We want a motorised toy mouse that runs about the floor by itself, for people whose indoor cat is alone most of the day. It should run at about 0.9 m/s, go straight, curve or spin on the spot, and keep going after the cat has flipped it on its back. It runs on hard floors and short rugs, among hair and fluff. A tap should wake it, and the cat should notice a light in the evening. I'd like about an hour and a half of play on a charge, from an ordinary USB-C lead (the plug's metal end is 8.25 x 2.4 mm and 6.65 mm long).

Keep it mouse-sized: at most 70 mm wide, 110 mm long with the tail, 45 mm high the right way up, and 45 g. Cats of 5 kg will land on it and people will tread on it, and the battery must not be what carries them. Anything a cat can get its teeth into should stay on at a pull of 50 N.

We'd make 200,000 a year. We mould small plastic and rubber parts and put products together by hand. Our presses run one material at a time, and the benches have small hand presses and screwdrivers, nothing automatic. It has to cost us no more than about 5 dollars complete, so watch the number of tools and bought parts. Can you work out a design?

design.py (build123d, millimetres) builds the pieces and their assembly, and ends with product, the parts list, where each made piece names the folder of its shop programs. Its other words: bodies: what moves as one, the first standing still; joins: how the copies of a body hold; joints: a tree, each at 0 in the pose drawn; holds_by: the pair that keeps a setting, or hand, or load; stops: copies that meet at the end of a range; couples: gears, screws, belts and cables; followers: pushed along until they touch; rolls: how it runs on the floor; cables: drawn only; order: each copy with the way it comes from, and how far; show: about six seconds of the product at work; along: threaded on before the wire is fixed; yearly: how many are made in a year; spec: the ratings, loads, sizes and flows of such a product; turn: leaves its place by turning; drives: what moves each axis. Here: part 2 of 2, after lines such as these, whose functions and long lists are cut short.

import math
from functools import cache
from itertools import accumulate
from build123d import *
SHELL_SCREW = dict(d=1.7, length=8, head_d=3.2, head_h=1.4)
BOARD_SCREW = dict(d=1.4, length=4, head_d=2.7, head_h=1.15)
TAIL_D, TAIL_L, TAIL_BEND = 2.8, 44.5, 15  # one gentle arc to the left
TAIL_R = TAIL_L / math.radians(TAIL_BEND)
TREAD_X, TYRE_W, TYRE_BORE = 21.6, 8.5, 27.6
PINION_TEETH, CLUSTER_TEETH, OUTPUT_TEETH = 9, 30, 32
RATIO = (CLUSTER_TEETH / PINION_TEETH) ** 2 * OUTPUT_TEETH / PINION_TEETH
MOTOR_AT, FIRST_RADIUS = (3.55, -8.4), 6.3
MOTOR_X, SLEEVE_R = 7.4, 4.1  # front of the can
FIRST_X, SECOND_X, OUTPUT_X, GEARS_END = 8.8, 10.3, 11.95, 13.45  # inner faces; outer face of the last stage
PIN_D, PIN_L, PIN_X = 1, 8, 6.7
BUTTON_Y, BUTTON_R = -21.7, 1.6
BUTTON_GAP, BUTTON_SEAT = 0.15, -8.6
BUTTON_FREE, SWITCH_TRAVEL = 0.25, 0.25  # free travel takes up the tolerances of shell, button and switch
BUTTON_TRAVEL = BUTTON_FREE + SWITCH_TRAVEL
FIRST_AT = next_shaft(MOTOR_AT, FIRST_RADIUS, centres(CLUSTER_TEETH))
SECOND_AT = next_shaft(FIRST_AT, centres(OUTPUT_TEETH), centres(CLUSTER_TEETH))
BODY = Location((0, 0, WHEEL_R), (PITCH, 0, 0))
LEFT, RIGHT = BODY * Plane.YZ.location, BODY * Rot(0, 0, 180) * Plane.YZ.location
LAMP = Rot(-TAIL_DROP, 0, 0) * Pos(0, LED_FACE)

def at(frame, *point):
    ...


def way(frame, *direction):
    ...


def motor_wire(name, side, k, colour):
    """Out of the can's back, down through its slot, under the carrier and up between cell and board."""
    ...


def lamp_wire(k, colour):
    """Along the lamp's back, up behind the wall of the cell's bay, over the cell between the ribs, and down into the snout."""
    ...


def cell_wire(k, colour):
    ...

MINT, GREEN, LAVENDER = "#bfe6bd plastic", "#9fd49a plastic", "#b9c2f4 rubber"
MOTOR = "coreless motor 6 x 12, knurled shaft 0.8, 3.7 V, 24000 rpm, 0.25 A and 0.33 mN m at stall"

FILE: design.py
CELL = "lithium polymer pouch cell 101420, 3.7 V, 220 mAh, with protection board and leads"
USB = "USB-C socket, vertical, 16 pins, 7.5 high, 5 V 3 A"
TACT = "tactile switch 4.2 x 3.2 x 2.5, surface mount, 4 N, spring return"
ABOVE, BELOW = way(BODY, 0, 0, 1), way(BODY, 0, 0, -1)
TRAINS = [("left", 1, LEFT), ("right", 2, RIGHT)]
OUT = {1: [1, 0, 0], 2: [-1, 0, 0]}
PEAK_TORQUE = 0.33e-3 * RATIO * 0.6  # stall torque through three greased stages, N m

product = {
    "name": "Two-wheeled mouse cat toy",
    "yearly": 200000,
    "pieces": {
        "Lower shell": {"folder": "lower_shell", "material": "ABS", "finish": MINT},
        "Upper shell": {"folder": "upper_shell", "material": "ABS", "finish": MINT},
        "Button": {"folder": "button", "material": "ABS", "finish": MINT},
        "Eye": {"folder": "eye", "material": "ABS", "finish": "black plastic"},
        "Nose": {"folder": "nose", "material": "silicone", "finish": LAVENDER},
        "Tail": {"folder": "tail", "material": "TPU", "finish": "#d3d8dc plastic"},  # translucent
        "Wheel core": {"folder": "wheel_core", "material": "ABS", "finish": GREEN},
        "Tyre": {"folder": "tyre", "material": "silicone", "finish": LAVENDER},
        "Gear carrier": {"folder": "gear_carrier", "material": "PA6", "finish": "dark grey plastic"},
        "Gear cover": {"folder": "gear_cover", "material": "PA6", "finish": "dark grey plastic"},
        "Pinion": {"folder": "pinion", "material": "acetal (POM)", "finish": "white plastic"},
        "First cluster gear": {"folder": "first_cluster_gear", "material": "PA6", "finish": "#efe8d2 plastic"},
        "Second cluster gear": {"folder": "second_cluster_gear", "material": "PA6", "finish": "#efe8d2 plastic"},
        "Output gear": {"folder": "output_gear", "material": "acetal (POM)", "finish": "white plastic"},
        "Half axle": {"folder": "half_axle", "material": "bolt steel 23MnB4", "finish": "nickel"},
        "Cell pad": {"folder": "cell_pad", "material": "foam", "finish": "black foam"},
        "Board": {"folder": "board", "material": "FR4", "finish": "green plastic"},
        "Motor": {"bought": MOTOR, "material": "steel, nickel plated", "finish": "nickel", "grams": 1.4},
        "Motor shaft": {"bought": MOTOR, "material": "stainless steel", "finish": "steel", "grams": 0.07},
        "Gear pin": {"bought": f"ISO2338 {PIN_D}x{PIN_L}"},
        "Thrust washer": {"bought": "NYLON M2.5"},
        "Shell screw": {"bought": "TAPPING {d}x{length}".format(**SHELL_SCREW)},
        "Board screw": {"bought": "TAPPING {d}x{length}".format(**BOARD_SCREW)},
        "Cell": {"bought": CELL, "material": "foil pouch, lithium polymer", "finish": "silver foil", "grams": 5.4},
        "Cell protection": {"bought": CELL, "material": "circuit board under polyimide tape", "finish": "yellow plastic", "grams": 0.3},
        "Tail LED": {"bought": "pre-wired PLCC-2 LED 3.5 x 2.8 x 1.9, blue, 3 V 10 mA, with two soft insulated leads", "material": "epoxy", "finish": "clear", "grams": 0.1},
        "USB socket": {"bought": USB, "material": "stainless steel 304", "finish": "nickel", "grams": 0.4},
        "USB tongue": {"bought": USB, "material": "PA6", "finish": "black plastic", "grams": 0.15},
        "Tactile switch": {"bought": TACT, "material": "PA6", "finish": "steel", "grams": 0.06},
        "Switch plunger": {"bought": TACT, "material": "PA6", "finish": "black plastic", "grams": 0.01},
        "Vibration switch": {"bought": "rolling-ball vibration sensor 2.9 x 2.4 x 1.7, surface mount", "material": "epoxy", "finish": "black plastic", "grams": 0.03},
        "Lead socket": {"bought": "JST SUR header BM02B-SURS-TF, 2 poles, 0.5 A", "material": "PA6", "finish": "white plastic", "grams": 0.03},
        "Lead plug": {"bought": "JST SUR keyed plug 02SUR-32S, 2 poles, 0.5 A", "material": "PA6", "finish": "white plastic", "grams": 0.02},
        "Cell socket": {"bought": "JST SH header BM02B-SRSS-TB, 2 poles, 1 A", "material": "PA6", "finish": "white plastic", "grams": 0.08},
        "Cell plug": {"bought": "JST SH keyed plug SHR-02V-S, 2 poles, 1 A", "material": "PA6", "finish": "white plastic", "grams": 0.05},
    },
    "bodies": {
        "body": ["Lower shell-1"],
        "button": ["Button-1"],
        "plunger": ["Switch plunger-1"],
        **{f"{side} {name}": [f"{piece}-{n}" for piece in pieces] for side, n, _ in TRAINS for name, pieces in (
            ("wheel", ("Half axle", "Output gear", "Thrust washer", "Wheel core", "Tyre")),  # the washer floats on the axle
            ("second gear", ("Second cluster gear",)),
            ("first gear", ("First cluster gear",)),
            ("rotor", ("Motor shaft", "Pinion")))},
    },
    "joins": [
        *[[f"{a}-{n}", f"{b}-{n}", how] for n in (1, 2) for a, b, how in (
            ("Pinion", "Motor shaft", "press"), ("Output gear", "Half axle", "press"), ("Wheel core", "Half axle", "press"), ("Tyre", "Wheel core", "snap"))],  # a tyre is stretched over its rim
        *[[f"{piece}-{n}", "Gear carrier-1", "press"] for piece, count in (("Motor", 2), ("Gear cover", 2), ("Gear pin", 4)) for n in range(1, count + 1)],
        *[[f"Eye-{n}", "Upper shell-1", "glue"] for n in (1, 2)],
        ["Lower shell-1", "Upper shell-1", "glue"],  # solvent cement on the snout's dowel only
        *[["Nose-1", shell, "clamp"] for shell in ("Lower shell-1", "Upper shell-1")],
        ["Tail-1", "Lower shell-1", "press"], ["Tail LED-1", "Tail-1", "press"],
        ["Cell pad-1", "Gear carrier-1", "glue"], ["Cell-1", "Cell pad-1", "glue"],
        ["Cell protection-1", "Cell-1", "glue"],  # sold as one, welded to the cell's tabs and taped
        *[[part, "Board-1", "solder"] for part in ("USB socket-1", "USB tongue-1", "Tactile switch-1", "Vibration switch-1", "Lead socket-1", "Lead socket-2", "Lead socket-3", "Cell socket-1")],
        *[[f"Lead plug-{n}", f"Lead socket-{n}", "press"] for n in (1, 2, 3)], ["Cell plug-1", "Cell socket-1", "press"],  # friction locks that unplug by hand
    ],
    "joints": [
        *[{"name": f"{side} {name}", "type": "hinge", "on": "body", "moves": f"{side} {name}", "at": at(frame, *shaft, x), "axis": [1, 0, 0]}
          for side, _, frame in TRAINS for name, shaft, x in (
              ("wheel", (0, 0), TREAD_X), ("second gear", SECOND_AT, SECOND_X), ("first gear", FIRST_AT, FIRST_X), ("rotor", MOTOR_AT, MOTOR_X))],
        *[{"name": name, "type": "slide", "on": "body", "moves": name, "at": at(BODY, 0, BUTTON_Y, BUTTON_SEAT), "axis": ABOVE, "range": [0, travel], "holds_by": holder}
          for name, travel, holder in (("button", BUTTON_TRAVEL, "hand"), ("plunger", SWITCH_TRAVEL, ["Switch plunger-1", "Tactile switch-1"]))],
    ],
    "stops": [{"joint": "button", "at": 0, "between": ["Button-1", "Lower shell-1"]},
              {"joint": "button", "at": BUTTON_TRAVEL, "between": ["Button-1", "Switch plunger-1"]},  # once the plunger has bottomed
              {"joint": "plunger", "at": SWITCH_TRAVEL, "between": ["Switch plunger-1", "Tactile switch-1"]}],
    "followers": [{"joint": "plunger", "between": ["Switch plunger-1", "Button-1"], "toward": -1}],
    "couples": [{"follows": f"{side} {follower}", "drive": f"{side} {leader}", "ratio": -count / PINION_TEETH, "between": [f"{small}-{n}", f"{large}-{n}"]}
                for side, n, _ in TRAINS for follower, leader, count, small, large in (
                    ("second gear", "wheel", OUTPUT_TEETH, "Second cluster gear", "Output gear"),
                    ("first gear", "second gear", CLUSTER_TEETH, "First cluster gear", "Second cluster gear"),
                    ("rotor", "first gear", CLUSTER_TEETH, "Pinion", "First cluster gear"))],
    # 39.5 to 1 from 18000 rpm under load: 450 rpm at the wheel, 0.9 m/s. A start harder than 1 m/s2 lifts the nose until the tail skids
    "drives": [{"joint": f"{side} wheel", "by": [f"Motor-{n}", f"Motor shaft-{n}"], "rated": round(PEAK_TORQUE / 4, 4), "peak": round(PEAK_TORQUE, 4), "speed": 2700}
               for side, n, _ in TRAINS],
    "rolls": {"along": [0, -1, 0], "wheels": [[f"{side} wheel", f"Tyre-{n}"] for side, n, _ in TRAINS]},
    # Rails: VBAT, 3.7 V from the protected 220 mAh cell by its plug BT1, 0.15 A on average and 0.52 A with both motors stalled;
    # VBUS, 5 V 0.15 A from the USB-C socket J1 to the charger U4.
    # VM, VBAT behind the shunt R5, feeds both bridges; U1 reads it, backs off when a wheel is blocked and cuts the drive after 2 s of stall.
    # Left motor: bridge U2 (1.8 A), J3, red and blue wires. Right motor: bridge U3, J4, black and white wires. Each takes 0.25 A at most.
    # Tail LED: 5 mA from the controller U1 through R4 and its plug D1, yellow and grey wires.
    # Button SW1 and vibration switch SW2 sit on the board and go to inputs of U1; a long press puts both bridges to sleep.
    "cables": [
        motor_wire("left", 1, 1, "red"), motor_wire("left", 1, -1, "blue"), motor_wire("right", -1, 1, "black"), motor_wire("right", -1, -1, "white"),
        lamp_wire(1, "yellow"), lamp_wire(-1, "grey"), cell_wire(-1, "red"), cell_wire(1, "black"),
    ],
    "order": [
        *[{"group": f"{side} motor", "steps": [{"put": [f"Motor-{n}", f"Motor shaft-{n}"]}, {"put": [f"Pinion-{n}"], "from": OUT[n], "travel": 10}]} for side, n, _ in TRAINS],
        *[{"group": f"{side} axle", "steps": [{"put": [f"Half axle-{n}"]}, {"put": [f"Output gear-{n}"], "from": OUT[3 - n], "travel": 10}]} for side, n, _ in TRAINS],
        {"group": "drive", "steps": [
            {"put": ["Gear carrier-1"]},
            *[{"put": [f"@{side} motor"], "from": OUT[3 - n], "travel": 25} for side, n, _ in TRAINS],
            *[{"put": copies, "from": OUT[n], "travel": 22} for side, n, _ in TRAINS for copies in (
                [f"Gear pin-{2 * n - 1}", f"Gear pin-{2 * n}"], [f"First cluster gear-{n}"], [f"Second cluster gear-{n}"],
                [f"@{side} axle"], [f"Gear cover-{n}"])]]},
        {"group": "board", "steps": [
            {"put": ["Board-1"]},
            {"put": ["USB socket-1", "USB tongue-1"], "from": BELOW, "travel": 10},
            {"put": ["Tactile switch-1", "Switch plunger-1"], "from": BELOW, "travel": 10},
            {"put": ["Lead socket-1", "Lead socket-2", "Lead socket-3", "Cell socket-1", "Vibration switch-1"], "from": ABOVE, "travel": 10}]},
        {"group": "top", "steps": [{"put": ["Upper shell-1"]}, {"put": ["Eye-1", "Eye-2"], "from": ABOVE, "travel": 15}]},
        {"put": ["Lower shell-1"]},
        # the tail is threaded out through the rump along its own arc
        {"put": ["Tail-1"], "turn": {"at": at(BODY * LAMP, TAIL_R, 0, 0), "axis": way(BODY * LAMP, 0, 0, 1), "angle": TAIL_BEND + 1}, "from": ABOVE, "travel": 35},
        {"put": ["Tail LED-1"], "from": way(BODY * LAMP, 0, -1, 0), "travel": 25},
        *[{"put": copies, "from": ABOVE, "travel": 35} for copies in (
            ["Button-1"], ["@board"], ["Board screw-1", "Board screw-2"], ["@drive"], ["Cell pad-1"], ["Cell-1", "Cell protection-1"], ["Nose-1"],
            ["Lead plug-1", "Lead plug-2", "Lead plug-3"], ["Cell plug-1"], ["@top"])],  # each plug comes on the wires of its unit
        {"put": [f"Shell screw-{n}" for n in (1, 2, 3, 4)], "from": BELOW, "travel": 25},
        # the bare cores are pressed on from both sides at once, and the tyres follow
        *[{"put": [f"{piece}-{n}"], "from": OUT[n], "travel": 20} for piece in ("Thrust washer", "Wheel core", "Tyre") for n in (1, 2)],
    ],
    "show": [
        {"move": {"button": BUTTON_TRAVEL}, "seconds": 0.4}, {"move": {"button": 0}, "light": True, "seconds": 0.3},
        {"move": {"roll": 120}, "seconds": 1.3}, {"move": {"roll": 50}, "seconds": 0.8}, {"move": {"roll": 180}, "seconds": 1.3}, {"move": {"roll": 0}, "seconds": 1.9},
    ],
    "spec": {"size": [60, None, 38], "grams": 40, "volts": 3.7, "watts": 0.55, "run_hours": 1.5},
}
